We run a flight test group with a teaching workshop, and we need a large uncrewed multirotor that flies on a hydrogen fuel cell, so that students and researchers can study such a power plant in the air. We'd build 2 a year. It has to lift a 45 kg test load, bolted under the belly, in a box of up to 400 x 400 mm and 250 mm high. Take-off mass with the load stays under 850 kg. The agreed test point is a steady 172 kW drawn from a 400 V bus in hover, with at least 55 kW of it made from hydrogen. Hops of 4 minutes are enough, if it lands with a fifth of its stored energy in hand. I want 1.4 times hover thrust for gusts, and one dead motor, motor drive, radio or flight computer mustn't bring it down.

It lives in a hangar with a door 6.6 m wide and gets pushed out by hand, sideways too. Whatever it rolls on stays on the ground. The hangar is shared with test cars, so I'd like the same ground gear to pick up and shift a car by its wheel, up to 400 kg. It lands on tarmac or short grass, and a firm landing puts twice its weight on the gear. It may get caught in a shower. Filling is from a 700 bar H70 nozzle, and somebody will trip over that hose, so allow 670 N sideways on the receptacle. The crew must be able to kill it without walking near the rotors.

We have our own machine shop, and the usual suppliers for casting, sheet metal, turning, moulding, welding, milling, printing, extrusion, tube work, forging, coating and circuit boards.

## Design

**What has to be lifted, and by how many rotors**

I size the lift for 760 kg at take-off with the 45 kg load, which leaves 90 kg under the limit. A dead motor must be survivable, so I want many motors, but the door is 6.6 m wide. Sixteen separate rotors of 1,566 mm in one ring, with 230 mm between tips, need a ring almost 11 m across. Eight single rotors fit, but a dead motor then takes a whole arm's lift. I stack them: eight pairs, one rotor above and one below each arm end, turning opposite ways, 315 mm apart. The span across the tips is 2 x (2,170 + 783) = 5.91 m.

Each pair carries 760 x 9.81 / 8 = 932 N in hover, or 466 N a rotor. I reckon with 34 N m at 2,300 rpm, which is 8.2 kW at the shaft and 131 kW for sixteen. A bought direct-drive motor, rated 38 N m with a 55 N m peak, covers that without a reducer. Thrust follows torque, so the peak gives 55/34 = 1.6 times hover. If one motor of a pair dies, its partner can still give about 750 N of the 932 N for a short time, and 520 N at its rated torque.

The rotor efficiency is my boldest assumption. If a pair shares one disc of 1.93 m², the ideal power is already 105 kW in all, so 131 kW leaves little for blade drag. At a common 70% efficiency it would be 150 kW, or 39 N m a motor, which is over its rating, and propeller or motor would have to grow. A pair goes on a thrust stand before anything else is cut.

**A frame with a hole in the middle**

The obvious frame is a star, with eight arms from a centre. The rotor axes lie 2,349 mm from the middle, so each arm would carry its thrust over that whole length, and the hub would sit where the power plant wants to be. Instead four beams make a square of 1,800 mm between node centres, and two arms run on from each corner. Each rotor is then only 1,270 mm from its node, and the middle is free.

Beams and arms are one section, 100 x 100 x 3 square tube in 6061-T6. I list 1,400 N as an arm's load, but the motors' peak would reach 1.6 x 932 = 1,490 N, so I check that. Just outside the root sleeve the lever is 1,030 mm, and 1,535 N m on a section modulus of 34,400 mm³ gives 45 MPa, where 6061-T6 yields at about 240. Carbon tube of the same size would save about 20 kg of the 50 kg in these tubes, under 3% of the craft. I don't need that, and at two craft a year sawn stock needs no tooling.

The joints are milled from 7075. Each tube end at a node sits in a sleeve, bonded and riveted, whose flange takes four M10 screws and two dowels into the node hub. The sleeve's bore is 1 mm over the tube, which takes up the extrusion's tolerance. One dowel locates in a round hole and the other in a slot, so any sleeve fits any face. The flange screws are staggered so that those from neighbouring faces pass each other inside the hub.

**Landing on springs**

A damped strut at each corner would add seals and pivots. I use four plain 7075 bars, 30 mm thick and 80 mm wide at the root, bent soft, then heat-treated. They are the springs. One leg carries 1,864 N standing, 886 mm out from the hub's edge: 138 MPa, so 276 MPa at twice the weight, under a yield of about 460. They end on two 45 mm tubular skids. The same landing puts about 22 kN into the worst beam flange screw, close enough to an M10's usual preload that the screws' class and torque must be set from it before a drop test. It also bends that beam to as much as 145 MPa at the cradle posts, where the effect of the bolt holes is still to be worked out. The price of no damper is some bounce.

**Hydrogen gives a steady share, batteries give the rest**

Sixteen motors draw about 158 kW with losses, and compressor, fans and 24 V take 14 kW: 172 kW, or 430 A at 400 V. A stack for all of it would need more than twice the cooling I have room for. One radiator with a 400 mm fan sheds an estimated 59 kW at 1.5 m³/s of 25 °C air, which lets the stack give 65 kW. Two 6 kWh packs supply the other 107 kW. Four minutes take 7.1 kWh of the 12, leaving 40%; five minutes leave a quarter. The tank's 1.4 kg of hydrogen holds about 45 kWh, of which four minutes take 8. A buck-boost converter brings the stack's 250 to 450 V to the bus's 400 V. The second radiator serves the converter, compressor and intercooler.

The plant hangs in a cradle: two 90 mm square rails, posts up to the front and rear beams, a deck for the stack and a bent belly pan for the air system. Posts and brackets bolt through the thin tubes on bonded bushes, because bolt tension would otherwise crush the walls. The packs sit over the front and rear beams, diagonally opposite each other.

The 34 L tank lies behind the pan in two rubber-lined straps. It swells when filled, so a rigid clamp would be either loose or overloaded. Springs of 60 N/mm, squeezed by 10 mm, hold each strap at 600 N and follow the swelling. The receptacle sits on a 10 mm panel bolted to one of the tank's hangers. The tripped hose, 670 N at 75 mm, bends the panel to about 33 MPa across the receptacle's screw holes.

**Motors that come off, and wires that don't share**

The flat of a 100 mm tube has room for little more than four M8 screws on a 54 mm square, and a motor would cover their heads. So a milled foot stays on the arm, and the finished, balanced motor goes on with four M6 screws, reached through windows in its bell. A steel spindle carries two 30 x 55 x 13 angular contact bearings; 750 N of thrust is light work for them.

Each motor has its own inverter beside the arm root, in a folded case behind two fans, on its own 50 A fuse; it draws 25 A in hover. Phase leads run along the arm's flank under cloth tape. Three autopilots feed two voters, and each lane has its own converter, backup battery, radio and wiring. Every inverter listens to both. The crew's radio stop or either stop button opens both coil circuits, which drops the bus and shuts the tank valve.

**Ground gear**

Wheels on the skids would fly along for nothing. Four steel dollies take the skids, each with four swivel castors rated 150 kg. Each is in two halves on a telescoping spine with a hydraulic ram, meant to close two rollers under a car's tyre. Under the craft they are pinned shut. At the inner edge of each dolly a U-shaped aluminium stop is bolted through the skid. It goes on from below, and reaches as low as the skid shoes and no lower.

**Building and servicing**

Dollies first, then the frame with its legs and skids, which is set on them, then cradle, packs, radiators, plant, tank, avionics, inverters and motors. Inverter power stages, motors and voters are finished on the bench and plug in. The lifting eyes are for the cradle alone, 260 kg; the whole craft is slung round its four nodes.

**Check against the brief**

- Load 45 kg: met, on four M8 points. At twice the weight it bends the bearers to about 63 MPa at the bush holes, and even weld-softened 6061 yields only near 115. The box: about 380 mm is free under the pan when the craft stands on its skids, but the air exhaust leaves through the pan above the load, and a box flat against the pan would shut it. Four 30 mm hexagon spacers, screwed into the M8 points, keep it clear, and the box then hangs about 100 mm off the ground. A firm landing takes an estimated 70 mm of that, which is to be tested.
- Take-off mass: met on estimate at 760 kg; to be weighed.
- 172 kW at 400 V, 65 kW from hydrogen, 4 minutes with 40% of the charge left: the supply is met on paper, with cooling to be tested; that hover takes no more than this isn't shown before the thrust stand.
- Thrust 1.6 times hover, and flight with one dead motor, drive, radio or computer: to be tested.
- Door: met, 5.91 m of 6.6 m, forward or sideways.
- Landing at twice the weight, on tarmac or grass: to be tested.
- Filling from a 700 bar H70 nozzle: the receptacle, valves and tank are bought for it; the hose and pipe joints between them are to be pressure tested.
- Hose pull: the panel holds, at 33 MPa of about 240; receptacle and hanger are to be tested with a real pull.
- Shower: to be tested. The motor bearings have only their own lip seals and the propeller's closed clamp plate. The air filter's intake slots face the sky and need a hood, which isn't drawn yet.
- Stop from outside the rotors: met by radio; the transmitter is ground equipment, and its range is to be tested.
- Wheels left on the ground: met, since the skids only rest on the dollies.
- Rolling by hand: the castors carry about 52 kg each on average, with the dollies' own weight. But each leg stands outboard of its dolly's outer cross member, so the two castors there can take nearly all of the 208 kg, or 104 kg each. That is still within their 150 kg. Fore and aft, the end of a skid shoe stops each dolly one way and the bolted stop the other way, each with 6 mm of overlap. With only friction in place of that stop, castors caught on a sill could drive their dollies along the skids until the craft tips. Pushing is to be tested, and the test must also show that 6 mm of overlap holds.
- Car wheel: missed. The castors would bear it, at about 120 kg each on one side, as the rollers lie off centre, but the dollies' cross members lie right above the rollers, and their edges touch the tyre first. The rollers must come further inward before this lifts a car: for a 640 mm tyre by 28 mm at the first touch and by 34 mm once it is 25 mm up, while the ram's 250 mm stroke leaves 38 mm before they no longer open round it. A 680 mm tyre has no such room. Inset, stroke and the twist in the cross members have to be worked out for the largest tyre among the test cars. The model doesn't have this change yet.

design.py (build123d, millimetres) builds the pieces and their assembly, and ends with product, the parts list, where each made piece names the folder of its shop programs. Its other words: bodies: what moves as one, the first standing still; joins: how the copies of a body hold; joints: a tree, each at 0 in the pose drawn; cables: drawn only; order: each copy with the way it comes from, and how far; show: about six seconds of the product at work; yearly: how many are made in a year; spec: the ratings, loads, sizes and flows of such a product; drives: what moves each axis; tools: tool points with their payload; balances: it walks, flies, swims or balances. Part 1 of 5:

FILE: design.py
"""Hydrogen fuel cell multirotor: eight coaxial rotor pairs on a hash-shaped frame, on skids and four dollies."""
import math
from contextlib import contextmanager

from build123d import *


HALF, Z_ARM = 900, 1185  # the nodes stand on a square of twice HALF
ARM_REACH, ARM_END = 1270, 1320  # from the node to the rotor axis and to the open tip
TUBE, TUBE_WALL, TUBE_R = 100, 3, 10
BOND, THIN_BOND = 0.5, 0.15  # glue lines: gap-filling paste, which takes up the extrusions' tolerance, and the thin line on seating faces and drawn round tube
SEATING = BOND - THIN_BOND  # sleeve, saddle and tip block are seated on the tube's lower wall, so that all arms lie level
LEAD_IN = 0.8  # the chamfer where pieces slide together
BUSH = {8: (12, 12.2), 10: (18, 18.26)}  # by bolt (M8 at 12 N m, M10 at 35): the bush that keeps it from crushing a tube
HUB, HUB_H, HUB_FLOOR, HUB_ROOM = 148, 114, 20, 104
HUB_WINDOW, HUB_WINDOW_Z = (80, 56), 5
SLEEVE, SLEEVE_END, FLANGE_T = 110, 240, 12
FLANGE_EAR = 64
FLANGE_SCREWS = [(FLANGE_EAR, 44), (FLANGE_EAR, -44), (-FLANGE_EAR, 28), (-FLANGE_EAR, -28)]  # staggered to pass each other in the hub
FLANGE_DOWELS = [(FLANGE_EAR, 10), (-FLANGE_EAR, -10)]
DOWEL_SLOT = (9, 8.05)  # the first dowel locates the sleeve; the second clocks it, in a slot that points at the first
SLEEVE_RIVET_X = (120, 180)  # in the middle of the flanks, out of the driver's way to the flange screws
LID_T, LID_PITCH, JUNCTION_PORTS, JUNCTION_TIERS = 2, 126, (50, 20), (10, 26)
LID_THREAD = 4.5  # the holes for the lid's screws end above the flange screws
TIP_BLOCK_L, TIP_WINDOW = 84, (84, 70)
SADDLE_X, SADDLE_T, SADDLE_TOP = (250, 440), 5, 45
SADDLE_SIDE, SADDLE_FLOOR = TUBE / 2 + BOND + SADDLE_T, TUBE / 2 + THIN_BOND + SADDLE_T  # its outer faces, from the arm's axis
SADDLE_RIVET_X = (280, 410)  # they keep the bond from peeling, and earth the cages
WRAP_X, BAND_X, WRAP_T = (540, 980), (1090, 1140), 0.5
LEAD_TIE_X, LEAD_TIE, TIE_BASE = 1030, (4.8, 1), 19

# Motor, from its foot along its axis
MOTOR_D, RING_Z = 220, (24, 71)
FOOT_D, FOOT_PITCH, PILOT_D, PILOT_H, SPACER_H = 104, 54, 25, 2.5, 15
FOOT_LUG, FOOT_SINK, FOOT_FLOOR, BASE_HUB = 16, (14, 8.5), 2, 50  # the finished motor is screwed to the foot's four lugs through the bell's windows
WEB_Z, VENT_D, VENT_CIRCLE, VENTS = (14, 20), 14, 126, 12
SEAT_D, SEAT_BORE, SEAT_COLLAR = 154, 146, 158  # the stator's seat
STACK_Z, COIL_Z, STATOR_D, TEETH, TOOTH_W, YOKE_D = (29, 55), (24, 60), 200, 36, 7, 166
MAGNETS, MAGNET_W, MAGNET_R, IRON_BORE = 42, 12, 100.6, 210
SPINDLE_FLANGE, FLANGE_Z, SPINDLE_PRESS, SPINDLE_GRIP, SPINDLE_BORE, SPINDLE_TOP = 44, (3, 6), 32, 0.07, 16, 87
BOSS_Z, PRESS_TOP, PRESS_LEAD = 28, 26, 3  # the base's boss reaches the lower inner ring, so the locknut clamps the base against the spindle's flange
TAB_T, KEYWAY = 1.25, (6, 12.3)  # tab washer MB6, and the width and floor of its keyway
BEARING_BORE, BEARING_D, BEARING_W, BEARING_SPLIT = 30, 55, 13, 38  # 7006
BEARING_Z, BEARING_SEAT = (30, 63), BEARING_D - 0.04  # P7 seats, which still grip when the bell is warm
BELL_D, BELL_Z, BELL_HUB, BELL_STEP, BELL_CROWN, PROP_SEAT_D, PROP_SEAT_Z = 212, 63, 66, 49, 82, 96, 88
SPOKES, SPOKE_W, SPOKE_SPAN, SPOKE_R = 16, 5, (50, 98), 4.5
RING_SCREWS, RING_SCREW_Z = 8, 67
PROP_SCREWS, PROP_CIRCLE, PROP_HUB_D, PROP_HUB_T, CRUSH_T = 6, 80, 110, 24, 5
CRUSH_SKIN = 2  # closes the crush plate, and keeps rain off locknut and bearing
# radius, chord, pitch angle, thickness, rise; the winglet turns the tip down
# 760 kg hover at 2300 rpm, with both motors of a pair trimmed to 34 N m; 55 N m give 2900 rpm, and 1.6 times the thrust
BLADE = [(30, 80, 0, 20, 0), (90, 92, 10, 19, 0), (150, 128, 21, 17, -3), (230, 155, 19, 16, -5), (350, 142, 12, 13, -2), (500, 112, 8, 10, 2), (640, 84, 6, 7, 4), (755, 58, 5, 5, 5)]
WINGLET = [(774, 52, 5, 7, 3), (783, 28, 5, 8, -11)]
BLADE_ANGLES = [(61, 61), (118, 118), (152, 152), (34, 34), (61, 60), (118, 110), (151, 154), (30, 27)]

# Inverter: x along the arm from the cage's middle, y upright, z out from the arm
CAGE_AT, CAGE, CAGE_T, CAGE_BAR = (320, 48), (250, 218, 102), 2.5, 13
CAGE_SCREW_X, CAGE_SCREW_Z = (-25, 85), 22
CASE_X, CASE_W, CASE_T = (-38, 98), 190, 1.5
SINK_Z, SINK_BASE, SINK_W, FIN_H, FIN_T, FIN_PITCH, FINS = 42, 7, 186.8, 24, 2, 10.25, 19
SINK_SCREW_X = (-10, 80)
FAN, FAN_T, FAN_PITCH, FAN_X, FAN_BLADES = 92, 25, 82.5, 12, 11
BRACE_T, BRACE_BAR, BRACE_TIP = 1.5, 14, (-104, 44)
MODULE, MODULE_X, MODULE_EAR, MODULE_POST = (122, 62, 14), 30, 6, 4
MODULE_SCREWS = [(55, 2.5 * FIN_PITCH), (-55, -2.5 * FIN_PITCH)]  # between the fins
TERMINAL_X, SUPPLY_POLES, PHASE_POLES = 54, (-1, 1), (-1, 0, 1)
SIGNALS = (-1, 0, 1), (-1, 1)  # fan and both lanes in the supply socket, fan (three pins) and thermistor (four) in the phase socket
BOARD, BOARD_PITCH = (88, 60, 1.6), (80, 52)
CAPACITOR, CAPACITOR_Y = (110, 40, 32), 58
LEAD_D, LEAD_PITCH, LEAD_Z, SIGNAL_D, SIGNAL_PITCH, SIGNAL_Z, GROMMET = 7, 16, 33, 4, 14, 19, (54, 32)
SOCKET, SOCKET_X, BUS_TAB = (48, 26), (-4, 7, 14), (9, 1.5)  # from the case's end wall: back, face and mouths

# Landing gear
TRACK, Z_SKID, SKID_D, SKID_WALL, SKID_Y = 1860, 152.5, 45, 3, (-1080, 1160)
LEG_T, LEG_W, LEG_FOOT_W = 30, 80, 50  # one thickness all along
LEG_SLOPE, LEG_KNEE_Z, LEG_BENDS, LEG_TAIL, LEG_TAPER_TOP = 49, 305, (300, 120), 74, 1000
LEG_FREE = 5  # the legs are springs, drawn as they stand under the craft's weight; free, their upper bend is so many degrees steeper
LEG_SCREW_PITCH = 72
CLAMP, CLAMP_R, CLAMP_CHEEK, CHEEK_HOLE = (220, 148, 12), 50, 16, (55, 12)
SHOE_D, SHOE_L, SHOE_TOP_L, SHOE_H, SHOE_FLOOR, SHOE_CHEEK = 57, 110, 66, 85, 29, 6
SHOE_FORK, SHOE_BOLT_Z, SHOE_BOLT_PITCH = LEG_T + 0.4, 62, 52
SKID_STOP = (30, 12)  # length, and height above the skid's axis; one at the inner edge of each dolly

# Dolly: x outward from the skid, y along it
DOLLY_Y, DOLLY_TRACK, DOLLY_BASE = 650, 560, 334
CASTOR_D, CASTOR_W, CASTOR_H, CASTOR_TRAIL, CASTOR_HUB = 100, 30, 120, 34, 72
STRAP_W, STRAP_T, PLATE_T = 50, 10, 6
CHOCK = (28, 16)  # they keep the skid on the straps
ROLLER_D, ROLLER_WALL, ROLLER_X, ROLLER_Z = 55, 2.5, (-185, 100), 83
SPINE, SLIDE, SPINE_X, SPINE_Y, SLIDE_Y, PIN_Y = 40, 35, 132, (-60, 290), (-210, 305), 265
RAM_D, RAM_THREAD_L, BARREL_D, RAM_AT, RAM_Y, ROD_D = 48, 20, 42, (140, 46), (-20, 290), 22  # the nut passes over cap and barrel
CASTOR_ANGLES = [(-40, -40, -30, -40), (-30, 100, -40, -40), (-40, -30, 140, 170), (-20, -20, 150, 160)]

# Cradle
RAIL, RAIL_WALL, RAIL_R, RAIL_X, RAIL_TOP, CRADLE_Y = 90, 2.5, 6, 525, 831, (-785, 850)
CAP_T, CAP_PLUG = 8, 8
POST_W, POST_D, POST_FOOT, POST_FLARE, POST_RIM, POST_WEB, POST_HEAD = 50, 70, (105, 12), 60, 8, 8, 95
POST_SCREWS = [(x, y) for x in (-34, 34) for y in (22, 50)]
POST_RECESS, POST_RECESS_Z, POST_HOLE_D, POST_HOLES = (32, 160, 3), 160, 12, (115, 151, 213)
POST_BOLT_Z = 25  # above and below the beam's axis
LOW_POST_HEAD, LOW_POST_TOE = (115, 28), (150, 28)
Z_BELLY, PAN_T = 512, 3
PAN_KNEE, PAN_FLOOR_X = 700, 505
PAN_Y = {"top": (-308, 237), "knee": (-365, 208), "floor": (-635, 80)}
PAN_TONGUE_X, PAN_SCREW_X, PAN_SIDE_SCREWS, PAN_SIDE_Z = 435, 415, (-200, 130), 722
ANGLE, ANGLE_Y = (70, 35, 3), (-280, 200)
BEARER, BEARER_WALL, BEARER_X, BEARER_Y = (20, 40), 2, 495, (-622, -452, -255, 50)  # they carry the units in the pan
LOAD_X, LOAD_HEAD = 150, (18, 3)  # four M8 points in the two rear bearers take the test load
LOAD_SPACER = (30, 14)  # length and thread; they keep the load's box off the air exhaust
SILL, SILL_WALL, SILL_X = (60, 40), 2, 488
RADIATOR_W, RADIATOR_H, RADIATOR_X, RADIATOR_DEPTHS, RADIATOR_TANK = 466, 495, 237, (80, 40), 30
RADIATOR_PITCH, SHROUD, PLENUM, SHROUD_PITCH, COOLING_FAN_D = 300, (450, 416, 70), 25, (410, 370), 400
CORE_PITCH, CORE_TUBES = 9, 24  # on each side of the middle; the air's ways between the tubes and their fins are left out
GUARD_BAR, GUARD_PITCH, GUARD_RINGS = 3, 12, 10  # the fan's finger guard
TIE, TIE_Z = (40, 3), 1058
DECK_T, DECK_X, DECK_Y, DECK_BOLT_Y, REAR_STIFFENER_Y, EARTH_AT = 3, 565, (-650, 445), -637, 95, (450, -90)
DECK_NOTCH = [(480, -628), (385, -515)]  # half width and depth of the steps that clear the fans
DECK_WINDOWS = [(-432, -322, -425, -215), (402, 470, -430, -225), (-270, 350, -425, -215), (-340, 160, 300, 415), (-240, -20, 180, 280), (-375, -300, -95, 52)]
STACK_AT, STACK, STACK_FEET, MOUNT_D, MOUNT_H = (40, -320), (720, 400, 270), (680, 300), 40, 30
RISER_AT, RISER, RISER_T, RISER_SLOPE, RISER_FOOT = (330, 400), (70, 76, 170), 3, 65, 30  # it makes the stack's header tank the top of its loop
CUPS, CUP_H, CUP_T = {"Mount cup": (66, 110), "Small mount cup": (44, -20)}, 24, 2  # diameter, and place along the rail
EYE_T, EYE_W, EYE_H, EYE_AT, EYE_PITCH, EYE_FOOT = 8, 100, 160, (515, -110), 60, (32, 40)  # the eyes lift the cradle alone (260 kg); the whole craft is slung round its four nodes
TANK_D, TANK_L, TANK_Y, TANK_Z, TANK_CAP_X, TANK_STRAP_X = 300, 900, 530, 518, 235, 205
TANK_STRAP_W, TANK_STRAP_T, TANK_EAR, STRAP_BEND = 45, 4, 172, 5
TANK_LINER, LINER_FREE = 3, 3.5  # the straps squeeze the rubber by a seventh
STRAP_WRAP, STRAP_EAR_Y, STRAP_EAR, STRAP_BOLT, STRAP_SPRING = 75, 16, 30, 17, (20, 10, 66)
TANK_BAR_D, TANK_BAR_Z, TANK_BAR_PITCH = 40, 676, 364
TANK_SADDLE_T, TANK_SADDLE_Z = 25, (600, 706)
TANK_HANGER, TANK_HANGER_PITCH, TANK_SOCKET = (30, 80, 98), 44, 24
PANEL_Y, PANEL_Z, PANEL_T, PANEL_PITCH, PANEL_SCREW_Z = (598, 894), (630, 736), 10, (60, 48), 679
PIPE_D, PIPE_R, PIPE_GRIP = 10, 35, 12
PIPE_WALL, FILL_WALL = 1.5, 3  # cold-drawn, for 16 and for 700 bar
VALVE_X, VALVE_PORT_Y, FILL_BLOCK_AT, FILL_BLOCK, FEED_TOP = -490, 20, (637, 690), (39, 66, 56), (-430, 296)
FEED_LOW, FILL_LOW = 360, 420
VENT_MOUTH = (1150, 1500)  # both reliefs blow straight up, behind and above the rear pack
STAY, STAY_T, STAY_SCREWS, SHELF_STAY, PIPE_SADDLE = (50, 38), 3, (32, 25), 33, (44, 15, 1.5)

# On top of the frame
BRACKET_T, BRACKET_W, BRACKET_H, BRACKET_BOLTS, BRACKET_REACH = 4, 60, 85, (28, 64), (180, 100)
BATTERY, BATTERY_X, BATTERY_PITCH, SHELF_T = (505, 400, 150), 382, (435, 340), 3
PEG_D, PEGS = 12, [(120, 188), (-120, -188)]  # they find the pack's place on its shelf
ANTENNA_X, SIDE_SHELF, SIDE_BRACKET_Y, SIDE_SCREW_OUT = -260, (200, 400), 165, 70
FUSE_BOX, FUSE_BOX_Y, FUSE_BOX_T, FUSE_SPACER, FUSE_SKIRT, FUSE_RIDGE = (200, 440, 104), 580, 2, 5, 38, 100
FUSE_FEET = [(x, y) for x in (-25, 25) for y in (-180, 40)]
FUSE_HOOD_SCREW, FUSE_GROMMET, FUSE_INLET, INLET_GROMMET = (140, 18), (120, 34, 54), (70, -185), (35, 50, 16)
FUSE_BLOCK_Y, FUSE_BLOCK_PITCH, FUSE_WAYS, FUSE_TERMINALS = -70, 140, (45, 15, -15, -45), 140
BRIDGE, BRIDGE_WALL, BRIDGE_Y = 40, 2, 270
MAIN_D, BUS_D, CLIP_X, CLIP_REACH, CLIP_T = 28, 8, 150, 19, 2.2  # main and bus cables
BUS_Z, BUS_LANES = -5, [(-(TUBE + BUS_D) / 2, 4), (30, -(TUBE + BUS_D) / 2)]  # on the bridge's flanks; one lane inside the side beam, and one under it
CABLE_TIE, BRIDGE_TIE_X, BEAM_TIE_Y = (7.6, 1.6), (470, 600, 730), (208, 340, 460, 580)
TRAY, DAMPER, DAMPER_X = (600, 680, 3), 20, 230
VOTER, VOTER_PITCH, VOTER_Y, VOTER_LIFT, VOTER_PLUGS = (100, 70, 1.6), (92, 62), -250, 10, (26, 13)  # one at each end of the tray
VOTER_CASE, VOTER_WALL, VOTER_FLOOR, VOTER_ROOM_R, VOTER_LID_T, VOTER_SCREWS = (162, 122, 38), 6, 5, 22, 3, (149, 109)
CORD, GROOVE, PANEL_SOCKET_Z, PANEL_SOCKET = 2, (2.5, 1.5), 21, (16, 8, 14)  # O-ring; M12 sockets: thread M16 x 1.5, its length, and how far they stand out

# Fasteners for thin walls
RIVET_HOLE, RIVET_NUT_HOLE, RIVET_NUT_HEAD = 6.5, 9, 1.5
CLINCH = {4: (5.4, 7.9, 2), 6: (8.7, 11, 4)}  # hole, body, height
WASHER = {8: (16, 8.4, 1.6), 10: (20, 10.5, 2), 12: (24, 13, 2.5)}

# Sizes that follow from those
BEAM_TOP, RAIL_BOTTOM, Z_DECK = Z_ARM + TUBE / 2, RAIL_TOP - RAIL, RAIL_TOP + DECK_T
Z_LEG, Z_FOOT = Z_ARM - HUB_H / 2 - LEG_T / 2, Z_SKID + SHOE_FLOOR
SKID_STOP_Y = DOLLY_Y - (DOLLY_BASE + STRAP_W + SKID_STOP[0]) / 2 - 3
POST_H, POST_REACH = BEAM_TOP - 5 - RAIL_TOP, HALF - TUBE / 2 + CRADLE_Y[0]
Z_SILL = Z_BELLY + LOW_POST_TOE[1]
Z_RADIATOR, Y_RADIATOR = Z_SILL + SILL[1], CRADLE_Y[0] + POST_D
FUSE_LIFT, Z_BRIDGE = RIVET_NUT_HEAD + FUSE_SPACER, BEAM_TOP + RIVET_NUT_HEAD
Z_FINS, Z_TRAY = SINK_Z + SINK_BASE + FIN_H, Z_BRIDGE + BRIDGE + DAMPER
X_PANEL = -RAIL_X - RAIL / 2 - PANEL_T
X_VENT = X_PANEL - FILL_BLOCK[0] / 2
PITCH = {3: 0.5, 4: 0.7, 5: 0.8, 6: 1, 8: 1.25, 10: 1.5, 12: 1.75, 16: 2}
CLEAR = {3: 3.4, 4: 4.5, 5: 5.5, 6: 6.6, 8: 9, 10: 11, 12: 13.5, 16: 17.5}
PX, NX, PY, NY, UP, DOWN = (1, 0, 0), (-1, 0, 0), (0, 1, 0), (0, -1, 0), (0, 0, 1), (0, 0, -1)
SIDES = (1, -1)
CUT = Mode.SUBTRACT

# Bought units that stand on a deck and are screwed to it from below
# name: deck, places on it, size, thread, tapped holes
UNITS = {
    "Air compressor": ("pan", [(-265, -540)], (260, 200, 210), 6, [(-40, -45), (-40, 45), (100, -45), (100, 45)]),
    "Intercooler": ("pan", [(130, -537)], (140, 130, 170), 6, [(-45, 0), (45, 0)]),
    "Humidifier": ("pan", [(-105, -355)], (600, 140, 170), 6, [(-230, -40), (-230, 40), (230, -40), (230, 40)]),
    "Exhaust valve": ("pan", [(100, -120)], (90, 90, 130), 6, [(-36, 0), (36, 0)]),
    "Bypass valve": ("pan", [(435, -380)], (90, 90, 120), 6, [(-30, 0), (30, 0)]),
    "Stack pump": ("pan", [(435, -90)], (104, 104, 170), 6, [(-30, 0), (30, 0)]),
    "Second pump": ("pan", [(350, -190)], (72, 72, 120), 6, [(-22, 0), (22, 0)]),
    "Water separator": ("pan", [(-345, -85)], (80, 80, 150), 6, [(-22, 0), (22, 0)]),
    "Air filter": ("deck", [(-475, -515)], (160, 210, 276), 6, [(20, -92), (20, 92), (62, -80)]),
    "Fuel cell control unit": ("deck", [(-500, -280)], (120, 230, 42), 6, [(45, -50), (45, 50)]),
    "Recirculation blower": ("deck", [(-325, 150)], (110, 110, 180), 6, [(-30, 0), (30, 0)]),
    "Pressure regulator": ("deck", [(-430, 20)], (60, 60, 56), 6, [(-16, 0), (16, 0)]),
    "Pre-warmer": ("deck", [FEED_TOP], (70, 90, 50), 6, [(0, -30), (0, 30)]),
    "Contactor box": ("deck", [(-120, 50)], (200, 220, 130), 6, [(-80, -90), (-80, 90), (80, -90), (80, 90)]),
    "Boost converter": ("deck", [(240, 110)], (340, 320, 150), 6, [(-150, -140), (-150, 140), (150, -140), (150, 140)]),
    "Deioniser": ("deck", [(440, -570)], (70, 70, 200), 6, [(-20, 0), (20, 0)]),
    "Header tank": ("deck", [(-440, 400)], (150, 110, 220), 6, [(0, -25), (0, 25)]),
    "Flight computer": ("tray", [(-120, 0), (0, 0), (120, 0)], (100, 130, 38), 4, [(0, -50), (0, 50)]),
    "Hydrogen sensor": ("tray", [(-160, 175)], (50, 60, 25), 4, [(0, -22), (0, 22)]),
    "Data radio": ("lane", [(-245, -150)], (70, 100, 26), 4, [(0, -35), (0, 35)]),
    "Backup battery": ("lane", [(245, -110)], (80, 130, 60), 4, [(0, -50), (0, 50)]),
    "Stop receiver": ("lane", [(-245, -40)], (70, 60, 36), 4, [(-22, 0), (22, 0)]),
    "Low voltage converter": ("side", [(102, 40)], (90, 170, 50), 4, [(0, -70), (0, 70)]),
    "Stop station": ("side", [(102, -95)], (68, 68, 56), 4, [(-22, 0), (22, 0)]),
    "Junction block": ("lid", [(0, 0)], (80, 80, 36), 4, [(-25, 0), (25, 0)]),
}
DECK_GAUGE = {"pan": PAN_T, "deck": DECK_T, "tray": TRAY[2], "lane": TRAY[2], "side": SHELF_T, "lid": LID_T}  # a lane is one half of the tray
# unit: port: (mouth, the way it faces, diameter, length back to the body)
PORTS = {
    "Fuel cell stack": {"air in": ((-395, -70, 10), DOWN, 50, 90), "air out": ((-395, 0, 10), DOWN, 50, 90), "water out": ((395, -60, 10), DOWN, 32, 90), "water in": ((395, 60, 10), DOWN, 32, 90),
                        "bleed": ((330, -120, 285), UP, 12, 25), "gas in": ((-385, 190, 220), PY, 19, 90), "gas out": ((-385, 190, 100), PY, 19, 90), "power": ((325, 225, 215), PY, 30, 35),
                        "monitor": ((-380, 40, 170), NX, 16, 30), "sensors": ((-380, 18, 205), NX, 14, 30), "earth": ((375, 150, 60), PX, 10, 25)},
    "Air compressor": {"in": ((-170, 0, 230), UP, 50, 120), "out": ((-40, 80, 182), PX, 50, 60), "water in": ((115, -30, 205), UP, 19, 40), "water out": ((155, -15, 90), PX, 19, 30), "power": ((60, 0, 205), UP, 20, 30),
                       "control": ((10, 0, 200), UP, 12, 30)},
    "Intercooler": {"in": ((-90, 35, 130), NX, 50, 30), "out": ((90, 0, 110), PX, 50, 30), "water in": ((-90, -18, 90), NX, 19, 30), "water out": ((40, -80, 91), NY, 19, 25), "bleed": ((0, 0, 185), UP, 12, 20)},
    "Humidifier": {"in": ((325, 0, 110), PX, 50, 35), "to stack": ((-250, -35, 200), UP, 50, 60), "from stack": ((-250, 35, 200), UP, 50, 60), "out": ((205, 100, 85), PY, 50, 40)},
    "Exhaust valve": {"in": ((0, -65, 85), NY, 50, 40), "purge": ((-55, 0, 30), NX, 8, 25), "power": ((0, 0, 145), UP, 14, 20)},
    "Bypass valve": {"in": ((0, 0, 150), UP, 32, 40), "out": ((0, -70, 63), NY, 32, 40), "bypass": ((0, 60, 90), PY, 25, 30), "power": ((-30, 0, 135), UP, 14, 25)},
    "Stack pump": {"out": ((0, -70, 140), NY, 32, 30), "in": ((-75, 0, 63), NX, 32, 40), "bypass": ((0, -62, 90), NY, 25, 30), "fill": ((0, 72, 140), PY, 12, 30), "power": ((0, 0, 185), UP, 14, 20)},
    "Second pump": {"out": ((0, 50, 100), PY, 19, 25), "in": ((0, -50, 91), NY, 19, 25), "fill": ((-14, 12, 135), UP, 12, 20), "power": ((14, -12, 135), UP, 14, 20)},
    "Air filter": {"out": ((40, -25, -25), DOWN, 50, 30), "sensor": ((-65, 60, 286), UP, 12, 15)},
    "Fuel cell control unit": {"monitor": ((-10, 0, 57), UP, 16, 25), "bus 1": ((-10, 40, 57), UP, 14, 25), "bus 2": ((-10, 80, 57), UP, 14, 25), "supply 1": ((-10, -80, 57), UP, 18, 25), "supply 2": ((-10, -45, 57), UP, 18, 25),
                               **{sensor: ((-40, y, 52), UP, 11, 20) for sensor, y in (("air", -100), ("stack", -22), ("leak", 60), ("gas", 100))}, **{k: ((30, 15 * k - 100, 52), UP, 11, 20) for k in range(13)}},
    "Recirculation blower": {"out": ((0, 0, 190), UP, 19, 20), "in": ((0, -65, 130), NY, 19, 20), "feed": ((-62, 0, 130), NX, 12, 20), "power": ((-55, -10, 50), NX, 14, 20)},
    "Water separator": {"in": ((0, 20, 170), UP, 19, 30), "out": ((0, 55, 120), PY, 19, 25), "purge": ((50, 0, 30), PX, 8, 25), "power": ((-45, 0, 60), NX, 12, 20)},
    "Pressure regulator": {"in": ((0, 42, 28), PY, 12, 20), "out": ((0, 0, 68), UP, 12, 20), "sensor": ((-40, 0, 42), NX, 12, 15)},
    "Pre-warmer": {"out": ((0, -60, 28), NY, 12, 20), "water in": ((50, -20, 28), PX, 12, 20), "water out": ((50, 20, 28), PX, 12, 20)},
    "Contactor box": {"in": ((60, 125, 80), PY, 30, 20), "pack 1": ((60, -70, 150), UP, 30, 25), "pack 2": ((-60, 70, 150), UP, 30, 25), "side 1": ((60, 0, 150), UP, 32, 25), "side 2": ((-60, 0, 150), UP, 32, 25),
                      "compressor": ((-45, -70, -20), DOWN, 20, 25), "fan 1": ((0, -70, -20), DOWN, 14, 25), "fan 2": ((45, -70, -20), DOWN, 14, 25), "control": ((-60, -90, 145), UP, 12, 20),
                      "stop 1.1": ((85, 40, 145), UP, 12, 20), "stop 1.2": ((85, 60, 145), UP, 12, 20), "stop 2.1": ((-85, -40, 145), UP, 12, 20), "stop 2.2": ((-85, -60, 145), UP, 12, 20),
                      "remote 1": ((-20, -50, 145), UP, 12, 20), "remote 2": ((20, 70, 145), UP, 12, 20), "pack bus 1": ((20, -90, 145), UP, 12, 20), "pack bus 2": ((-20, 90, 145), UP, 12, 20)},
    "Boost converter": {"in": ((125, -60, 160), UP, 30, 25), "out": ((-120, 175, 80), PY, 30, 20), "control": ((-140, -170, 120), NY, 12, 15),
                        "water in": ((110, -110, -20), DOWN, 19, 25), "water out": ((-120, -110, -20), DOWN, 19, 25)},
    "Deioniser": {"in": ((0, 0, 215), UP, 12, 25), "out": ((15, 45, 170), PY, 12, 25)},
    "Header tank": {"out": ((0, -46, 90), DOWN, 12, 30), "in 1": ((15, -68, 190), NY, 12, 20), "in 2": ((45, -68, 190), NY, 12, 20)},
    "Flight computer": {"lane 1": ((0, -75, 18), NY, 12, 15), "lane 2": ((0, 75, 18), PY, 12, 15)},
    "Data radio": {"bus": ((15, -30, 36), UP, 12, 20), "aerial": ((-45, 0, 13), NX, 8, 15)},
    "Backup battery": {"out": ((0, -35, 70), UP, 14, 15), "in": ((50, 40, 30), PX, 14, 15)},
    "Stop receiver": {"out": ((-45, 0, 18), NX, 12, 15)},
    "Hydrogen sensor": {"bus": ((0, 0, -15), DOWN, 12, 20)},
    "Low voltage converter": {"in": ((0, 97, 25), PY, 14, 15), "plant": ((-57, 20, 25), NX, 18, 15), "avionics": ((-57, -20, 25), NX, 14, 15)},
    "Stop station": {1: ((-46, 12, 25), NX, 12, 15), 2: ((-46, -12, 25), NX, 12, 15)},
    "Stack radiator": {"in": ((210, 35, -5), PX, 32, 50), "out": ((210, 80, -5), PX, 32, 50), "bleed": ((200, 15, RADIATOR_H + 12), PY, 12, 20)},
    "Second radiator": {"in": ((-177, 35, 23), PX, 19, 20), "out": ((113, 20, 23), PY, 19, 25), "bleed": ((-200, 15, RADIATOR_H + 12), PY, 12, 20)},
    "Battery pack": {"power": ((-150, 220, 75), PY, 30, 25), "bus": ((-210, 212, 75), PY, 14, 15)},
    "Antenna": {"out": ((0, -24, 15), NY, 8, 12)},
    "Tank valve": {"power": ((VALVE_X, 0, 104), UP, 12, 15), "relief": ((-536, 0, 0), NX, 22, 20), "sensor": ((VALVE_X + 18, -28, 45), UP, 12, 20)},
    "Fill block": {"in": ((X_VENT - X_PANEL, 25, 40), UP, 12, 15), "gauge": ((X_VENT - X_PANEL, 25, -40), DOWN, 10, 15), "relief": ((X_VENT - X_PANEL, -45, -10), NY, 14, 15)},
    "Fill receptacle": {"out": ((X_VENT - X_PANEL, 0, 45), UP, 12, 20)},
    "Pressure gauge": {"in": ((X_VENT - X_PANEL, 0, -38), DOWN, 10, 15)},
    "Fan shroud": {"power": ((25, 45, SHROUD[2] + 36), UP, 14, 15), "control": ((-25, 45, SHROUD[2] + 36), UP, 12, 15)},
}


# Features that the pieces share

def grid(dx, dy, z=0, at=(0, 0)):
    return [(at[0] + i * dx / 2, at[1] + j * dy / 2, z) for i in SIDES for j in SIDES]


def polar(d, count, z=0, start=0):
    return [(d / 2 * math.cos(a), d / 2 * math.sin(a), z) for a in (math.radians(start + 360 * k / count) for k in range(count))]


def about(size, middle=0):
    return middle - size / 2, middle + size / 2


def slab(x, y, z, mode=Mode.ADD):
    """A block between the given limits."""
    with Locations((min(x), min(y), min(z))):
        Box(abs(x[1] - x[0]), abs(y[1] - y[0]), abs(z[1] - z[0]), align=Align.MIN, mode=mode)


def rods(d, spots, way, length, mode=Mode.ADD):
    with Locations(*[Plane(spot, z_dir=way).location for spot in spots]):
        Cylinder(d / 2, length, align=(Align.CENTER, Align.CENTER, Align.MIN), mode=mode)


def holes(d, spots, way, depth):
    rods(d, spots, way, depth, CUT)


def tapped(d, spots, way, depth):
    """Blind threads, drilled three pitches deeper."""
    holes(d, spots, way, depth)
    holes(round(d - PITCH[d], 1), spots, way, depth + 3 * PITCH[d])


def outline(plane, corners):
    """A polygon; a third number rounds that corner."""
    with BuildSketch() as sketch:
        Polygon(*[c[:2] for c in corners], align=None)
        for x, y, r in (c for c in corners if len(c) > 2):
            fillet(sketch.vertices().sort_by_distance((x, y, 0))[0], r)
    return plane * sketch.sketch


def rounded(plane, w, h, r, spots=((0, 0),)):
    with BuildSketch() as sketch:
        with Locations(*spots):
            RectangleRounded(w, h, r)
    return plane * sketch.sketch


def prism(sketch, way, length, mode=Mode.ADD):
    extrude(sketch, amount=length, dir=way, mode=mode)


def turned(profile, axis=Axis.Z, mode=Mode.ADD):
    """Revolves (radius, height) corners about z, or (x, radius) corners about x."""
    revolve(outline(Plane.XZ, profile), axis, mode=mode)


def lead_in(piece, way):
    chamfer(piece.faces().sort_by(way)[-1].edges(), LEAD_IN)


def box_tube(plane, w, h, wall, r, length):
    prism(rounded(plane, w, h, r), plane.z_dir, length)
    prism(rounded(plane, w - 2 * wall, h - 2 * wall, r - wall), plane.z_dir, length, CUT)


def folded(plane, path, t, radius, spans):
    """Bent sheet: it lies to the left of the path, and reaches over the spans (one for all, or one at each corner) along the plane's normal."""
    corners = [plane.from_local_coords(p) for p in path]
    spans = spans if isinstance(spans, list) else [spans] * len(path)
    radii = [0, *(radius if isinstance(radius, list) else [radius] * (len(path) - 2)), 0]
    ways, n = [(b - a).normalized() for a, b in zip(corners, corners[1:])], plane.z_dir
    turns = [0, *(math.atan2(a.cross(b).dot(n), a.dot(b)) for a, b in zip(ways, ways[1:])), 0]
    radii = [r + t * (turn > 0) for r, turn in zip(radii, turns)]
    setback = [r * math.tan(abs(turn) / 2) for r, turn in zip(radii, turns)]
    for k, way in enumerate(ways):
        a, b, left = corners[k] + way * setback[k], corners[k + 1] - way * setback[k + 1], n.cross(way)
        (a0, a1), (b0, b1), turn = spans[k], spans[k + 1], turns[k + 1]
        if (b - a).length > 1e-6:
            prism(Face(Wire.make_polygon([a + n * a0, b + n * b0, b + n * b1, a + n * a1])), left, t)
        if turn:
            edge, hand = Face(Wire.make_polygon([b + n * b0, b + n * b1, b + n * b1 + left * t, b + n * b0 + left * t])), math.copysign(1, turn)
            revolve(edge, Axis(b + left * hand * radii[k + 1], n * hand), math.degrees(abs(turn)))


def channel(plane, across, floor, top, t, span):
    """A U of sheet, its inside radius one thickness."""
    folded(plane, [(across[0], top), (across[0], floor), (across[1], floor), (across[1], top)], t, t, span)


def piped(corners, wall=PIPE_WALL):
    with BuildLine() as line:
        FilletPolyline(*corners, radius=PIPE_R)
    with BuildSketch(Plane(corners[0], z_dir=Vector(corners[1]) - Vector(corners[0]))) as ring:
        Circle(PIPE_D / 2)
        Circle(PIPE_D / 2 - wall, mode=CUT)
    sweep(ring.sketch, line.line)


def stubs(unit):
    for mouth, way, d, length in PORTS.get(unit, {}).values():
        rods(d, [mouth], -Vector(way), length)


def ports_and_feet(unit):
    stubs(unit)
    holes(UNITS[unit][3], [(*spot, 0) for spot in UNITS[unit][4]], UP, 2 * UNITS[unit][3] + 2)


def unit_holes(deck, z):
    """Clearance holes for all that stands on a deck, and for the ports that point down through it."""
    for name, (on, places, _, d, feet) in UNITS.items():
        if on == deck:
            holes(CLEAR[d], [(x + u, y + v, z) for x, y in places for u, v in feet], UP, DECK_GAUGE[deck])
            for (u, v, height), _, size, _ in PORTS.get(name, {}).values():
                if height < 0:
                    holes(size + 6, [(x + u, y + v, z) for x, y in places], UP, DECK_GAUGE[deck])


def casing(unit, r=8, ribs=0):
    """A box with round corners and cooling ribs."""
    w, d, h = UNITS[unit][2]
    prism(rounded(Plane.XY, w, d, r), UP, h - 8 * bool(ribs))
    for k in range(ribs):
        slab(about(3, (k - (ribs - 1) / 2) * (w - 2 * r) / ribs), about(d - 2 * r), (h - 8, h))


def canister(unit, waist=0.8):
    """An upright motor or bowl under a wider head."""
    d, _, h = UNITS[unit][2]
    turned([(0, 0), (d / 2, 0), (d / 2, 16), (waist * d / 2, 18), (waist * d / 2, 0.6 * h), (d / 2, 0.6 * h), (d / 2, h, d / 8), (0, h)])


# Standard parts

def hex_socket(flats, top, depth):
    with BuildSketch(Plane.XY.offset(top)) as socket:
        RegularPolygon(flats / 2, 6, major_radius=False)
    prism(socket.sketch, DOWN, depth, CUT)


def shank(d, length):
    return [(0, -length), (0.42 * d, -length), (d / 2, 0.08 * d - length)]


def make_cap_screw(d, length):  # ISO 4762
    head, key = {3: (5.5, 2.5), 4: (7, 3), 5: (8.5, 4), 6: (10, 5), 8: (13, 6), 10: (16, 8), 12: (18, 10)}[d]
    with BuildPart() as screw:
        turned([*shank(d, length), (d / 2, 0), (head / 2, 0), (head / 2, 0.9 * d), (head / 2 - 0.1 * d, d), (0, d)])
        hex_socket(key, d, 0.55 * d)
    return screw.part


def make_button_screw(d, length):  # ISO 7380
    head, key = {3: (5.7, 2), 4: (7.6, 2.5), 5: (9.5, 3), 6: (10.5, 4), 8: (14, 5)}[d]
    with BuildPart() as screw:
        turned([*shank(d, length), (d / 2, 0), (head / 2, 0), (head / 2, 0.15 * d), (0.4 * d, 0.55 * d), (0, 0.55 * d)])
        hex_socket(key, 0.55 * d, 0.35 * d)
    return screw.part


def make_countersunk_screw(d, length):  # ISO 10642
    with BuildPart() as screw:
        turned([*shank(d, length), (d / 2, -0.62 * d), (1.12 * d, 0), (0, 0)])
        hex_socket(2 * d / 3, 0, 0.4 * d)
    return screw.part


def make_nut(d):  # ISO 7040
    flats, high, collar = {6: (10, 5.2, 7), 8: (13, 6.8, 9.2), 12: (18, 10.8, 14.4), 16: (24, 14.8, 19.6)}[d]
    with BuildPart() as nut:
        with BuildSketch():
            RegularPolygon(flats / 2, 6, major_radius=False)
        extrude(amount=high)
        turned([(0, high), (0.47 * flats, high), (0.4 * flats, collar), (0, collar)])
        holes(d, [(0, 0, 0)], UP, collar)
    return nut.part


def make_clinch_nut(d):
    hole, body, high = CLINCH[d]
    with BuildPart() as nut:
        turned([(d / 2, -0.9), (hole / 2, -0.9), (hole / 2, 0), (body / 2, 0), (body / 2, high), (d / 2, high)])
    return nut.part


def make_rivet_nut():  # M6, as set in a beam's wall
    r, collar = RIVET_NUT_HOLE / 2, -TUBE_WALL
    with BuildPart() as nut:
        turned([(3, -11.2), (r, -11.2), (r, collar - 1.7), (6, collar - 1.7, 0.8), (6, collar, 0.8), (r, collar), (r, 0), (6.5, 0), (6.5, RIVET_NUT_HEAD), (3.6, RIVET_NUT_HEAD), (3.6, -4.7), (3, -4.7)])
    return nut.part


def make_blind_rivet(grip):  # 6.4, as set; drawn in one with its mandrel
    with BuildPart() as rivet:
        turned([(0, -grip - 9), (2.9, -grip - 9, 1.5), (2.9, -grip - 6.4), (3.5, -grip - 6.4), (4.7, -grip - 2.2, 2), (3.2, -grip), (3.2, 0), (6.7, 0), (6.7, 0.9), (4.3, 2.4, 4), (2, 2.7), (2, 0.8), (0, 0.8)])
    return rivet.part


def make_dowel():  # ISO 2338, 8 x 20
    with BuildPart() as dowel:
        rods(8, [(0, 0, 0)], UP, 20)
        chamfer(dowel.edges().filter_by(GeomType.CIRCLE), 0.8)
    return dowel.part


def slotted_nut(thread, outside, face, high):
    turned([(thread / 2, 0), (face / 2, 0), (outside / 2, 2), (outside / 2, high), (thread / 2, high)])
    with PolarLocations(outside / 2, 4):
        Box(4, 5, 3 * high, mode=CUT)


def make_spindle_nut():  # KM6
    with BuildPart() as nut:
        slotted_nut(BEARING_BORE, 45, BEARING_SPLIT, 7)
    return nut.part


def make_tab_washer():  # MB6, with one tooth bent up into the nut
    face = BEARING_SPLIT / 2
    with BuildPart() as washer:
        rods(BEARING_SPLIT, [(0, 0, 0)], UP, TAB_T)
        holes(BEARING_BORE + 0.1, [(0, 0, 0)], UP, TAB_T)
        slab((KEYWAY[1] + 0.2, face - 1), about(5), (0, TAB_T))
        for k in range(13):
            tooth = [(24.5, 2.4), (24, 3.5), (face, TAB_T)] if k else [(22.4, 0), (22.4, 6), (21.1, 6), (21.1, TAB_T), (face, TAB_T)]
            extrude(Rot(0, 0, 90 + 360 * k / 13) * outline(Plane.XZ, [(face - 1, TAB_T), (face - 1, 0), (face + 0.3, 0), *tooth]), amount=2.2, both=True)
    return washer.part


def make_ram_nut():
    with BuildPart() as nut:
        slotted_nut(RAM_D, 60, 56, 9)
    return nut.part


def make_bearing_inner_ring():
    with BuildPart() as ring:
        rods(BEARING_SPLIT, [(0, 0, 0)], UP, BEARING_W)
        holes(BEARING_BORE, [(0, 0, 0)], UP, BEARING_W)
    return ring.part


def make_bearing_outer_ring():
    seal, land, r, w = BEARING_SPLIT / 2 + 0.1, BELL_STEP / 2 - 0.5, BEARING_D / 2, BEARING_W
    with BuildPart() as ring:
        turned([(seal, 0.5), (land, 0.5), (land, 0), (r - 0.5, 0), (r, 0.5), (r, w - 0.5), (r - 0.5, w), (land, w), (land, w - 0.5), (seal, w - 0.5)])
    return ring.part


def make_spacer(d, bore, high):
    with BuildPart() as spacer:
        rods(d, [(0, 0, 0)], UP, high)
        holes(bore, [(0, 0, 0)], UP, high)
    return spacer.part


def make_mount_cup(d):
    with BuildPart() as cup:
        turned([(CLEAR[8] / 2, 0), (d / 2, 0, 2 * CUP_T), (d / 2, CUP_H), (d / 2 - CUP_T, CUP_H), (d / 2 - CUP_T, CUP_T, CUP_T), (CLEAR[8] / 2, CUP_T)])
    return cup.part


def make_rubber_mount(d, high, thread, stud):
    """A tapped hole below, a stud above."""
    with BuildPart() as mount:
        turned([(0, 0), (d / 2, 0), (d / 2, 2), (0.45 * d, high / 2), (d / 2, high - 2), (d / 2, high), (thread / 2, high), (thread / 2, high + stud), (0, high + stud)])
        holes(thread, [(0, 0, 0)], UP, thread + 5)
    return mount.part


# Frame

def flange_spots(pattern, x):
    return [(x, y, z) for y, z in pattern]


def sleeve_rivets(side, across):
    return [(x, side * across / 2, 0) for x in SLEEVE_RIVET_X]


def saddle_rivets(below):
    return [(x, 0, -below) for x in SADDLE_RIVET_X]


def cage_screws(side, across):
    return [(CAGE_AT[0] + x, side * across / 2, z) for x in CAGE_SCREW_X for z in about(2 * CAGE_SCREW_Z)]


def make_node_hub():
    with BuildPart() as hub:
        Box(HUB, HUB, HUB_H)
        prism(rounded(Plane.XY.offset(HUB_H / 2), HUB_ROOM, HUB_ROOM, 16), DOWN, HUB_H - HUB_FLOOR, CUT)
        for k in range(4):
            face = Rot(0, 0, 90 * k)
            inward = -Plane(face).x_dir
            prism(face * rounded(Plane.YZ.offset(HUB / 2), *HUB_WINDOW, 12, [(0, HUB_WINDOW_Z)]), inward, 30, CUT)
            tapped(10, [(face * Pos(p)).position for p in flange_spots(FLANGE_SCREWS, HUB / 2)], inward, 21)
            holes(8, [(face * Pos(p)).position for p in flange_spots(FLANGE_DOWELS, HUB / 2)], inward, 12)
        holes(12, [(x, 0, -HUB_H / 2) for x in about(LEG_SCREW_PITCH)], UP, HUB_FLOOR)
        tapped(4, grid(LID_PITCH, LID_PITCH, HUB_H / 2), DOWN, LID_THREAD)
    return hub.part


def make_node_lid():
    with BuildPart() as lid:
        prism(rounded(Plane.XY, HUB - 4, HUB - 4, 8), UP, LID_T)
        holes(CLEAR[4], grid(LID_PITCH, LID_PITCH), UP, LID_T)
        unit_holes("lid", 0)
    return lid.part


def make_root_sleeve():
    """About the node's middle, like the tubes."""
    root, bore = Plane.YZ.offset(HUB / 2), TUBE + 2 * BOND
    locating, clocking = FLANGE_DOWELS
    with BuildPart() as sleeve:
        slab((HUB / 2, SLEEVE_END), about(SLEEVE), about(SLEEVE))
        slab((HUB / 2, HUB / 2 + FLANGE_T), about(HUB), about(SLEEVE))
        prism(rounded(root, bore, bore, TUBE_R + BOND, [(0, SEATING)]), PX, SLEEVE_END, CUT)
        lead_in(sleeve, Axis.X)
        holes(CLEAR[10], flange_spots(FLANGE_SCREWS, HUB / 2), PX, FLANGE_T)
        holes(8.03, flange_spots([locating], HUB / 2), PX, FLANGE_T)
        with BuildSketch(root) as slot:
            with Locations(clocking):
                SlotOverall(*DOWEL_SLOT, math.degrees(math.atan2(clocking[1], clocking[0])))
        prism(slot.sketch, PX, FLANGE_T, CUT)
        holes(RIVET_HOLE, sleeve_rivets(-1, SLEEVE), PY, SLEEVE)
    return sleeve.part


def make_arm():
    start = HUB / 2 + 1
    with BuildPart() as arm:
        box_tube(Plane.YZ.offset(start), TUBE, TUBE, TUBE_WALL, TUBE_R, ARM_END - start)
        holes(RIVET_HOLE, sleeve_rivets(-1, TUBE), PY, TUBE)
        holes(RIVET_HOLE, saddle_rivets(TUBE / 2), UP, TUBE_WALL)
        holes(CLEAR[6], cage_screws(-1, TUBE), PY, TUBE)
        holes(CLEAR[8], grid(FOOT_PITCH, FOOT_PITCH, TUBE / 2, (ARM_REACH, 0)), DOWN, TUBE)
        holes(PILOT_D, [(ARM_REACH, 0, TUBE / 2)], DOWN, TUBE)
    return arm.part


def make_bush(bolt, length):
    return make_spacer(BUSH[bolt][0], CLEAR[bolt], length)


def make_beam_bush():
    return make_bush(8, TUBE)


def make_post_bush():
    return make_bush(10, TUBE)


def make_rail_bush():
    return make_bush(8, RAIL)


def make_sill_bush():
    return make_bush(8, SILL[1])


def bracket_bushes(brackets):
    return [(x, -TUBE / 2, TUBE / 2 - z) for x in brackets for z in BRACKET_BOLTS]


CROSS_BUSHES, SIDE_BUSHES = bracket_bushes([*about(BATTERY_PITCH[0], BATTERY_X), ANTENNA_X]), bracket_bushes(about(2 * SIDE_BRACKET_Y))
SIDE_NUTS = [(s * (FUSE_BOX_Y + y), x, TUBE / 2) for s in SIDES for x, y in FUSE_FEET] + grid(2 * BRIDGE_Y, TUBE / 2, TUBE / 2)
POST_BUSHES = [(x, -TUBE / 2, z) for x in about(2 * RAIL_X) for z in about(2 * POST_BOLT_Z)]


def beam_tube(bushes):
    """Along x about its middle, with the sleeves' rivets and the brackets' bolts."""
    length = 2 * HALF - HUB - 2
    box_tube(Plane.YZ.offset(-length / 2), TUBE, TUBE, TUBE_WALL, TUBE_R, length)
    holes(RIVET_HOLE, [(s * (HALF - x), y, z) for s in SIDES for x, y, z in sleeve_rivets(-1, TUBE)], PY, TUBE)
    holes(BUSH[8][1], bushes, PY, TUBE)


def make_cross_beam():
    with BuildPart() as beam:
        beam_tube(CROSS_BUSHES)
        holes(BUSH[10][1], POST_BUSHES, PY, TUBE)
    return beam.part


def make_side_beam():
    with BuildPart() as beam:
        beam_tube(SIDE_BUSHES)
        holes(RIVET_NUT_HOLE, SIDE_NUTS, DOWN, TUBE_WALL)
    return beam.part


def make_tip_block():
    size, end = TUBE - 2 * TUBE_WALL - 2 * BOND, Plane.YZ.offset(-TIP_BLOCK_L / 2)
    with BuildPart() as block:
        prism(rounded(end, size, size, TUBE_R - TUBE_WALL - BOND), PX, TIP_BLOCK_L)
        prism(rounded(end, *TIP_WINDOW, 11), PX, TIP_BLOCK_L, CUT)
        lead_in(block, -Axis.X)
        holes(8, grid(FOOT_PITCH, FOOT_PITCH, size / 2), DOWN, size)
    return block.part


def make_inverter_saddle():
    out, floor = SADDLE_SIDE, SADDLE_FLOOR
    with BuildPart() as saddle:
        folded(Plane.YZ, [(-out, SADDLE_TOP), (-out, -floor), (out, -floor), (out, SADDLE_TOP)], SADDLE_T, TUBE_R + BOND, SADDLE_X)
        holes(5, cage_screws(-1, 2 * out), PY, 2 * out)
        holes(RIVET_HOLE, saddle_rivets(floor), UP, SADDLE_T)
    return saddle.part


def wrapping(span):
    """Tape drawn tight over the tube and the leads on its sides."""
    h, rise, bulge = TUBE / 2, 1.5 * LEAD_D + 2, 2 * LEAD_D + 3
    with BuildSketch(Plane.YZ.offset(span[0])) as inside:
        Polygon((h + bulge, rise), (h, h - TUBE_R + 2), (-h, h - TUBE_R + 2), (-h - LEAD_D, LEAD_D), (-h - LEAD_D, -LEAD_D), (-h, TUBE_R - h - 2), (h, TUBE_R - h - 2), (h + bulge, -rise), align=None)
        RectangleRounded(TUBE, TUBE, TUBE_R)
    with BuildSketch(Plane.YZ.offset(span[0])) as outside:
        add(inside.sketch_local)
        offset(amount=WRAP_T)
    prism(outside.sketch, PX, span[1] - span[0])
    prism(inside.sketch, PX, span[1] - span[0], CUT)


def make_arm_wrap():
    with BuildPart() as wrap:
        wrapping(WRAP_X)
    return wrap.part


def make_tape_band():
    with BuildPart() as band:
        wrapping(BAND_X)
    return band.part

def make_lead_tie():
    """Round the six phase leads, on the arm's flank at y = 0."""
    (w, t), wide, high = LEAD_TIE, 2 * LEAD_D + 0.6, 3 * LEAD_D + 1
    middle = [(t + 0.1 + wide / 2, 0)]
    with BuildPart() as tie:
        prism(rounded(Plane.YZ.offset(-w / 2), wide + 2 * t, high + 2 * t, LEAD_D / 2 + t, middle), PX, w)
        prism(rounded(Plane.YZ.offset(-w / 2), wide, high, LEAD_D / 2, middle), PX, w, CUT)
        slab(about(8), about(8, middle[0][0]), (high / 2 + t / 2, high / 2 + 6))  # head
        slab(about(TIE_BASE), (0, t), about(TIE_BASE))  # self-adhesive base
    return tie.part


# Motor and propeller

MOTOR_BASE_PROFILE = [(SPINDLE_PRESS / 2 + 0.8, FLANGE_Z[1]), (BASE_HUB / 2 - 0.55, FLANGE_Z[1]), (BASE_HUB / 2 - 0.05, FLANGE_Z[1] + 0.5), (BASE_HUB / 2 - 0.05, WEB_Z[0]), (SEAT_COLLAR / 2 - 1, WEB_Z[0]),
                      (SEAT_COLLAR / 2, WEB_Z[0] + 1), (SEAT_COLLAR / 2, STACK_Z[0]), (SEAT_D / 2 - 0.03, STACK_Z[0]), (SEAT_D / 2 - 0.03, STACK_Z[1] - 1), (SEAT_D / 2 - 1, STACK_Z[1]), (SEAT_BORE / 2, STACK_Z[1]),
                      (SEAT_BORE / 2, WEB_Z[1]), (BASE_HUB / 2, WEB_Z[1]), (BASE_HUB / 2, BOSS_Z), (BEARING_SPLIT / 2, BOSS_Z), (BEARING_SPLIT / 2, BEARING_Z[0]),
                      (SPINDLE_PRESS / 2, BEARING_Z[0]), (SPINDLE_PRESS / 2, FLANGE_Z[1] + 0.8)]
WASHER_Z = BEARING_Z[1] + BEARING_W
SPINDLE_RELIEF = (27.6, WASHER_Z - 4, WASHER_Z - 1)
SPINDLE_PROFILE = [(SPINDLE_BORE / 2, FLANGE_Z[0]), (SPINDLE_FLANGE / 2, FLANGE_Z[0]), (SPINDLE_FLANGE / 2, FLANGE_Z[1]), ((SPINDLE_PRESS + SPINDLE_GRIP) / 2, FLANGE_Z[1]), ((SPINDLE_PRESS + SPINDLE_GRIP) / 2, PRESS_TOP),
                   (BEARING_BORE / 2, PRESS_TOP + PRESS_LEAD),
                   (BEARING_BORE / 2, SPINDLE_RELIEF[1]), (SPINDLE_RELIEF[0] / 2, SPINDLE_RELIEF[1]), (SPINDLE_RELIEF[0] / 2, SPINDLE_RELIEF[2]), (BEARING_BORE / 2, SPINDLE_RELIEF[2]),
                   (BEARING_BORE / 2, SPINDLE_TOP - 1.2), (BEARING_BORE / 2 - 1.2, SPINDLE_TOP), (SPINDLE_BORE / 2, SPINDLE_TOP)]
BELL_PROFILE = [(BEARING_D / 2 + 0.5, BEARING_Z[0]), (BELL_HUB / 2 - 0.5, BEARING_Z[0]), (BELL_HUB / 2, BEARING_Z[0] + 0.5), (BELL_HUB / 2, BELL_Z), (BELL_D / 2 - 0.58, BELL_Z), (BELL_D / 2 - 0.08, BELL_Z + 0.5), (BELL_D / 2 - 0.08, RING_Z[1]),
                (SPOKE_SPAN[1] + 2, RING_Z[1]), (PROP_SEAT_D / 2, BELL_CROWN), (PROP_SEAT_D / 2, PROP_SEAT_Z), (BEARING_D / 2 + 0.5, PROP_SEAT_Z), (BEARING_SEAT / 2, PROP_SEAT_Z - 0.5), (BEARING_SEAT / 2, BEARING_Z[1]),
                (BELL_STEP / 2, BEARING_Z[1]), (BELL_STEP / 2, BEARING_Z[0] + BEARING_W), (BEARING_SEAT / 2, BEARING_Z[0] + BEARING_W), (BEARING_SEAT / 2, BEARING_Z[0] + 0.5)]
SLEEVE_D, SLEEVE_L, SLEEVE_COLLAR = 36, BEARING_Z[1] - BEARING_Z[0] - BEARING_W, (8.5, 11.5)  # the collar keeps it in the middle of the bell until the spindle comes
SLEEVE_PROFILE = [(BEARING_BORE / 2 + 0.1, 0), (SLEEVE_D / 2, 0), (SLEEVE_D / 2, SLEEVE_COLLAR[0]), (BELL_STEP / 2 - 0.5, SLEEVE_COLLAR[0]), (BELL_STEP / 2 - 0.5, SLEEVE_COLLAR[1]),
                  (SLEEVE_D / 2, SLEEVE_COLLAR[1]), (SLEEVE_D / 2, SLEEVE_L), (BEARING_BORE / 2 + 0.1, SLEEVE_L)]
SPACER_PROFILE = [(SPINDLE_BORE / 2, -PILOT_H), (PILOT_D / 2 - 0.55, -PILOT_H), (PILOT_D / 2 - 0.05, 0.5 - PILOT_H), (PILOT_D / 2 - 0.05, 0), (FOOT_D / 2 - 0.5, 0), (FOOT_D / 2, 0.5), (FOOT_D / 2, SPACER_H - 0.5),
                  (FOOT_D / 2 - 0.5, SPACER_H), (PILOT_D / 2 + 0.5, SPACER_H), (PILOT_D / 2, SPACER_H - 0.5), (PILOT_D / 2, 4), (SPINDLE_BORE / 2, 4)]
# the spigot passes the propeller and centres it in the bell
CRUSH_PROFILE = [(BEARING_D / 2 - 3, -PROP_HUB_T - 2.5), (BEARING_D / 2 - 0.55, -PROP_HUB_T - 2.5), (BEARING_D / 2 - 0.05, -PROP_HUB_T - 2), (BEARING_D / 2 - 0.05, 0), (PROP_SEAT_D / 2, 0),
                 (PROP_SEAT_D / 2, CRUSH_T - 1), (PROP_SEAT_D / 2 - 1, CRUSH_T), (0, CRUSH_T), (0, CRUSH_T - CRUSH_SKIN), (BEARING_D / 2 - 3, CRUSH_T - CRUSH_SKIN)]


def ring_screws():
    """Place of each on the ring's outside, and the way in."""
    return [(p, (-2 * p[0] / MOTOR_D, -2 * p[1] / MOTOR_D, 0)) for p in polar(MOTOR_D, RING_SCREWS, RING_SCREW_Z)]


def motor_screws(z):
    return polar(VENT_CIRCLE, 4, z, 45)


def make_motor_foot():
    top, (sink_d, sink_h) = WEB_Z[0], FOOT_SINK
    with BuildSketch() as plan:
        Circle(FOOT_D / 2)
        for angle in (45, -45):
            SlotCenterToCenter(VENT_CIRCLE, FOOT_LUG, angle)
        fillet([v for v in plan.vertices() if abs(Vector(v).length - FOOT_D / 2) < 0.01 and abs(v.Y) > 1], 6.5)
    with BuildPart() as foot:
        prism(plan.sketch, UP, top)
        turned([(0, -PILOT_H), (PILOT_D / 2 - 0.55, -PILOT_H), (PILOT_D / 2 - 0.05, 0.5 - PILOT_H), (PILOT_D / 2 - 0.05, 0), (0, 0)])
        turned([(0, FOOT_FLOOR), (BASE_HUB / 2, FOOT_FLOOR), (BASE_HUB / 2, top - 0.5), (BASE_HUB / 2 + 0.5, top), (0, top)], mode=CUT)
        holes(SPINDLE_BORE, [(0, 0, -PILOT_H)], UP, top)
        holes(CLEAR[8], grid(FOOT_PITCH, FOOT_PITCH), UP, top)
        holes(sink_d, grid(FOOT_PITCH, FOOT_PITCH, top), DOWN, sink_h)
        holes(6, motor_screws(0), UP, top)
    return foot.part


def make_motor_base():
    with BuildPart() as base:
        turned(MOTOR_BASE_PROFILE)
        holes(CLEAR[6], motor_screws(0), UP, WEB_Z[1])
        holes(VENT_D, polar(VENT_CIRCLE, VENTS), UP, WEB_Z[1])
    return base.part


def make_motor_spindle():
    with BuildPart() as spindle:
        turned(SPINDLE_PROFILE)
        prism(rounded(Plane.YZ.offset(KEYWAY[1]), KEYWAY[0], 30 + KEYWAY[0], KEYWAY[0] / 2 - 0.01, [(0, WASHER_Z + 15)]), PX, 5, CUT)
    return spindle.part


def make_bearing_sleeve():
    """Faced to the measured length of its bell's shoulder; the matched bearings then bring their own preload."""
    with BuildPart() as sleeve:
        turned(SLEEVE_PROFILE)
    return sleeve.part


def make_motor_spacer():
    with BuildPart() as spacer:
        turned(SPACER_PROFILE)
        holes(CLEAR[8], grid(FOOT_PITCH, FOOT_PITCH), UP, SPACER_H)
    return spacer.part


def make_motor_bell():
    with BuildSketch(Plane.XY.offset(BELL_Z)) as windows:
        Circle(SPOKE_SPAN[1])
        Circle(SPOKE_SPAN[0], mode=CUT)
        with PolarLocations(BELL_D / 4, SPOKES, 180 / SPOKES):
            Rectangle(BELL_D / 2, SPOKE_W, mode=CUT)
        fillet(windows.vertices(), SPOKE_R)
    with BuildPart() as bell:
        turned(BELL_PROFILE)
        prism(windows.sketch, UP, PROP_SEAT_Z, CUT)
        holes(8, polar(PROP_CIRCLE, PROP_SCREWS, BELL_Z), UP, PROP_SEAT_Z)
        for spot, inward in ring_screws():
            holes(3, [spot], inward, 16)
    return bell.part


def make_crush_plate():
    with BuildPart() as plate:
        turned(CRUSH_PROFILE)
        holes(8.4, polar(PROP_CIRCLE, PROP_SCREWS), UP, CRUSH_T)
    return plate.part


def stator_section(z):
    with BuildSketch(Plane.XY.offset(z)) as section:
        Circle(YOKE_D / 2)
        with PolarLocations((STATOR_D + YOKE_D) / 4 - 1, TEETH):
            Rectangle((STATOR_D - YOKE_D) / 2 + 1.6, TOOTH_W)
        Circle(SEAT_D / 2, mode=CUT)
    return section.sketch


def make_stator_core():
    with BuildPart() as core:
        prism(stator_section(STACK_Z[0]), UP, STACK_Z[1] - STACK_Z[0])
    return core.part


def make_stator_winding():
    inner, outer = YOKE_D / 2 + 1, STATOR_D / 2 - 2
    with BuildPart() as coil:
        end = Plane.YZ.offset(inner)
        prism(rounded(end, 2 * TOOTH_W - 0.4, COIL_Z[1] - COIL_Z[0], 5, [(0, sum(COIL_Z) / 2)]), PX, outer - inner)
        slab((inner, outer), about(TOOTH_W), STACK_Z, CUT)
    with BuildPart() as winding:
        turned([(inner + 1, COIL_Z[0] + 1), (inner + 5, COIL_Z[0] + 1), (inner + 5, COIL_Z[0] + 3), (inner + 1, COIL_Z[0] + 3)])  # links from coil to coil
        with PolarLocations(0, TEETH):
            add(coil.part)
    return winding.part


def make_magnet_ring():
    r, (low, high) = MOTOR_D / 2, RING_Z
    with BuildPart() as ring:
        turned([(IRON_BORE / 2, low), (r - 1, low), (r, low + 1), (r, BELL_Z - 1), (r - 0.5, BELL_Z - 0.5), (r, BELL_Z), (r, high), (BELL_D / 2, high), (BELL_D / 2, BELL_Z), (IRON_BORE / 2, BELL_Z)])
        with BuildSketch(Plane.XY.offset(STACK_Z[0])):
            with PolarLocations(MAGNET_R + 2.5, MAGNETS):
                Rectangle(5, MAGNET_W)
        extrude(amount=STACK_Z[1] - STACK_Z[0])
        with Locations(*[Plane(spot, z_dir=-Vector(inward)).location for spot, inward in ring_screws()]):
            CounterSinkHole(CLEAR[3] / 2, 3.36, 5, 90)
    return ring.part
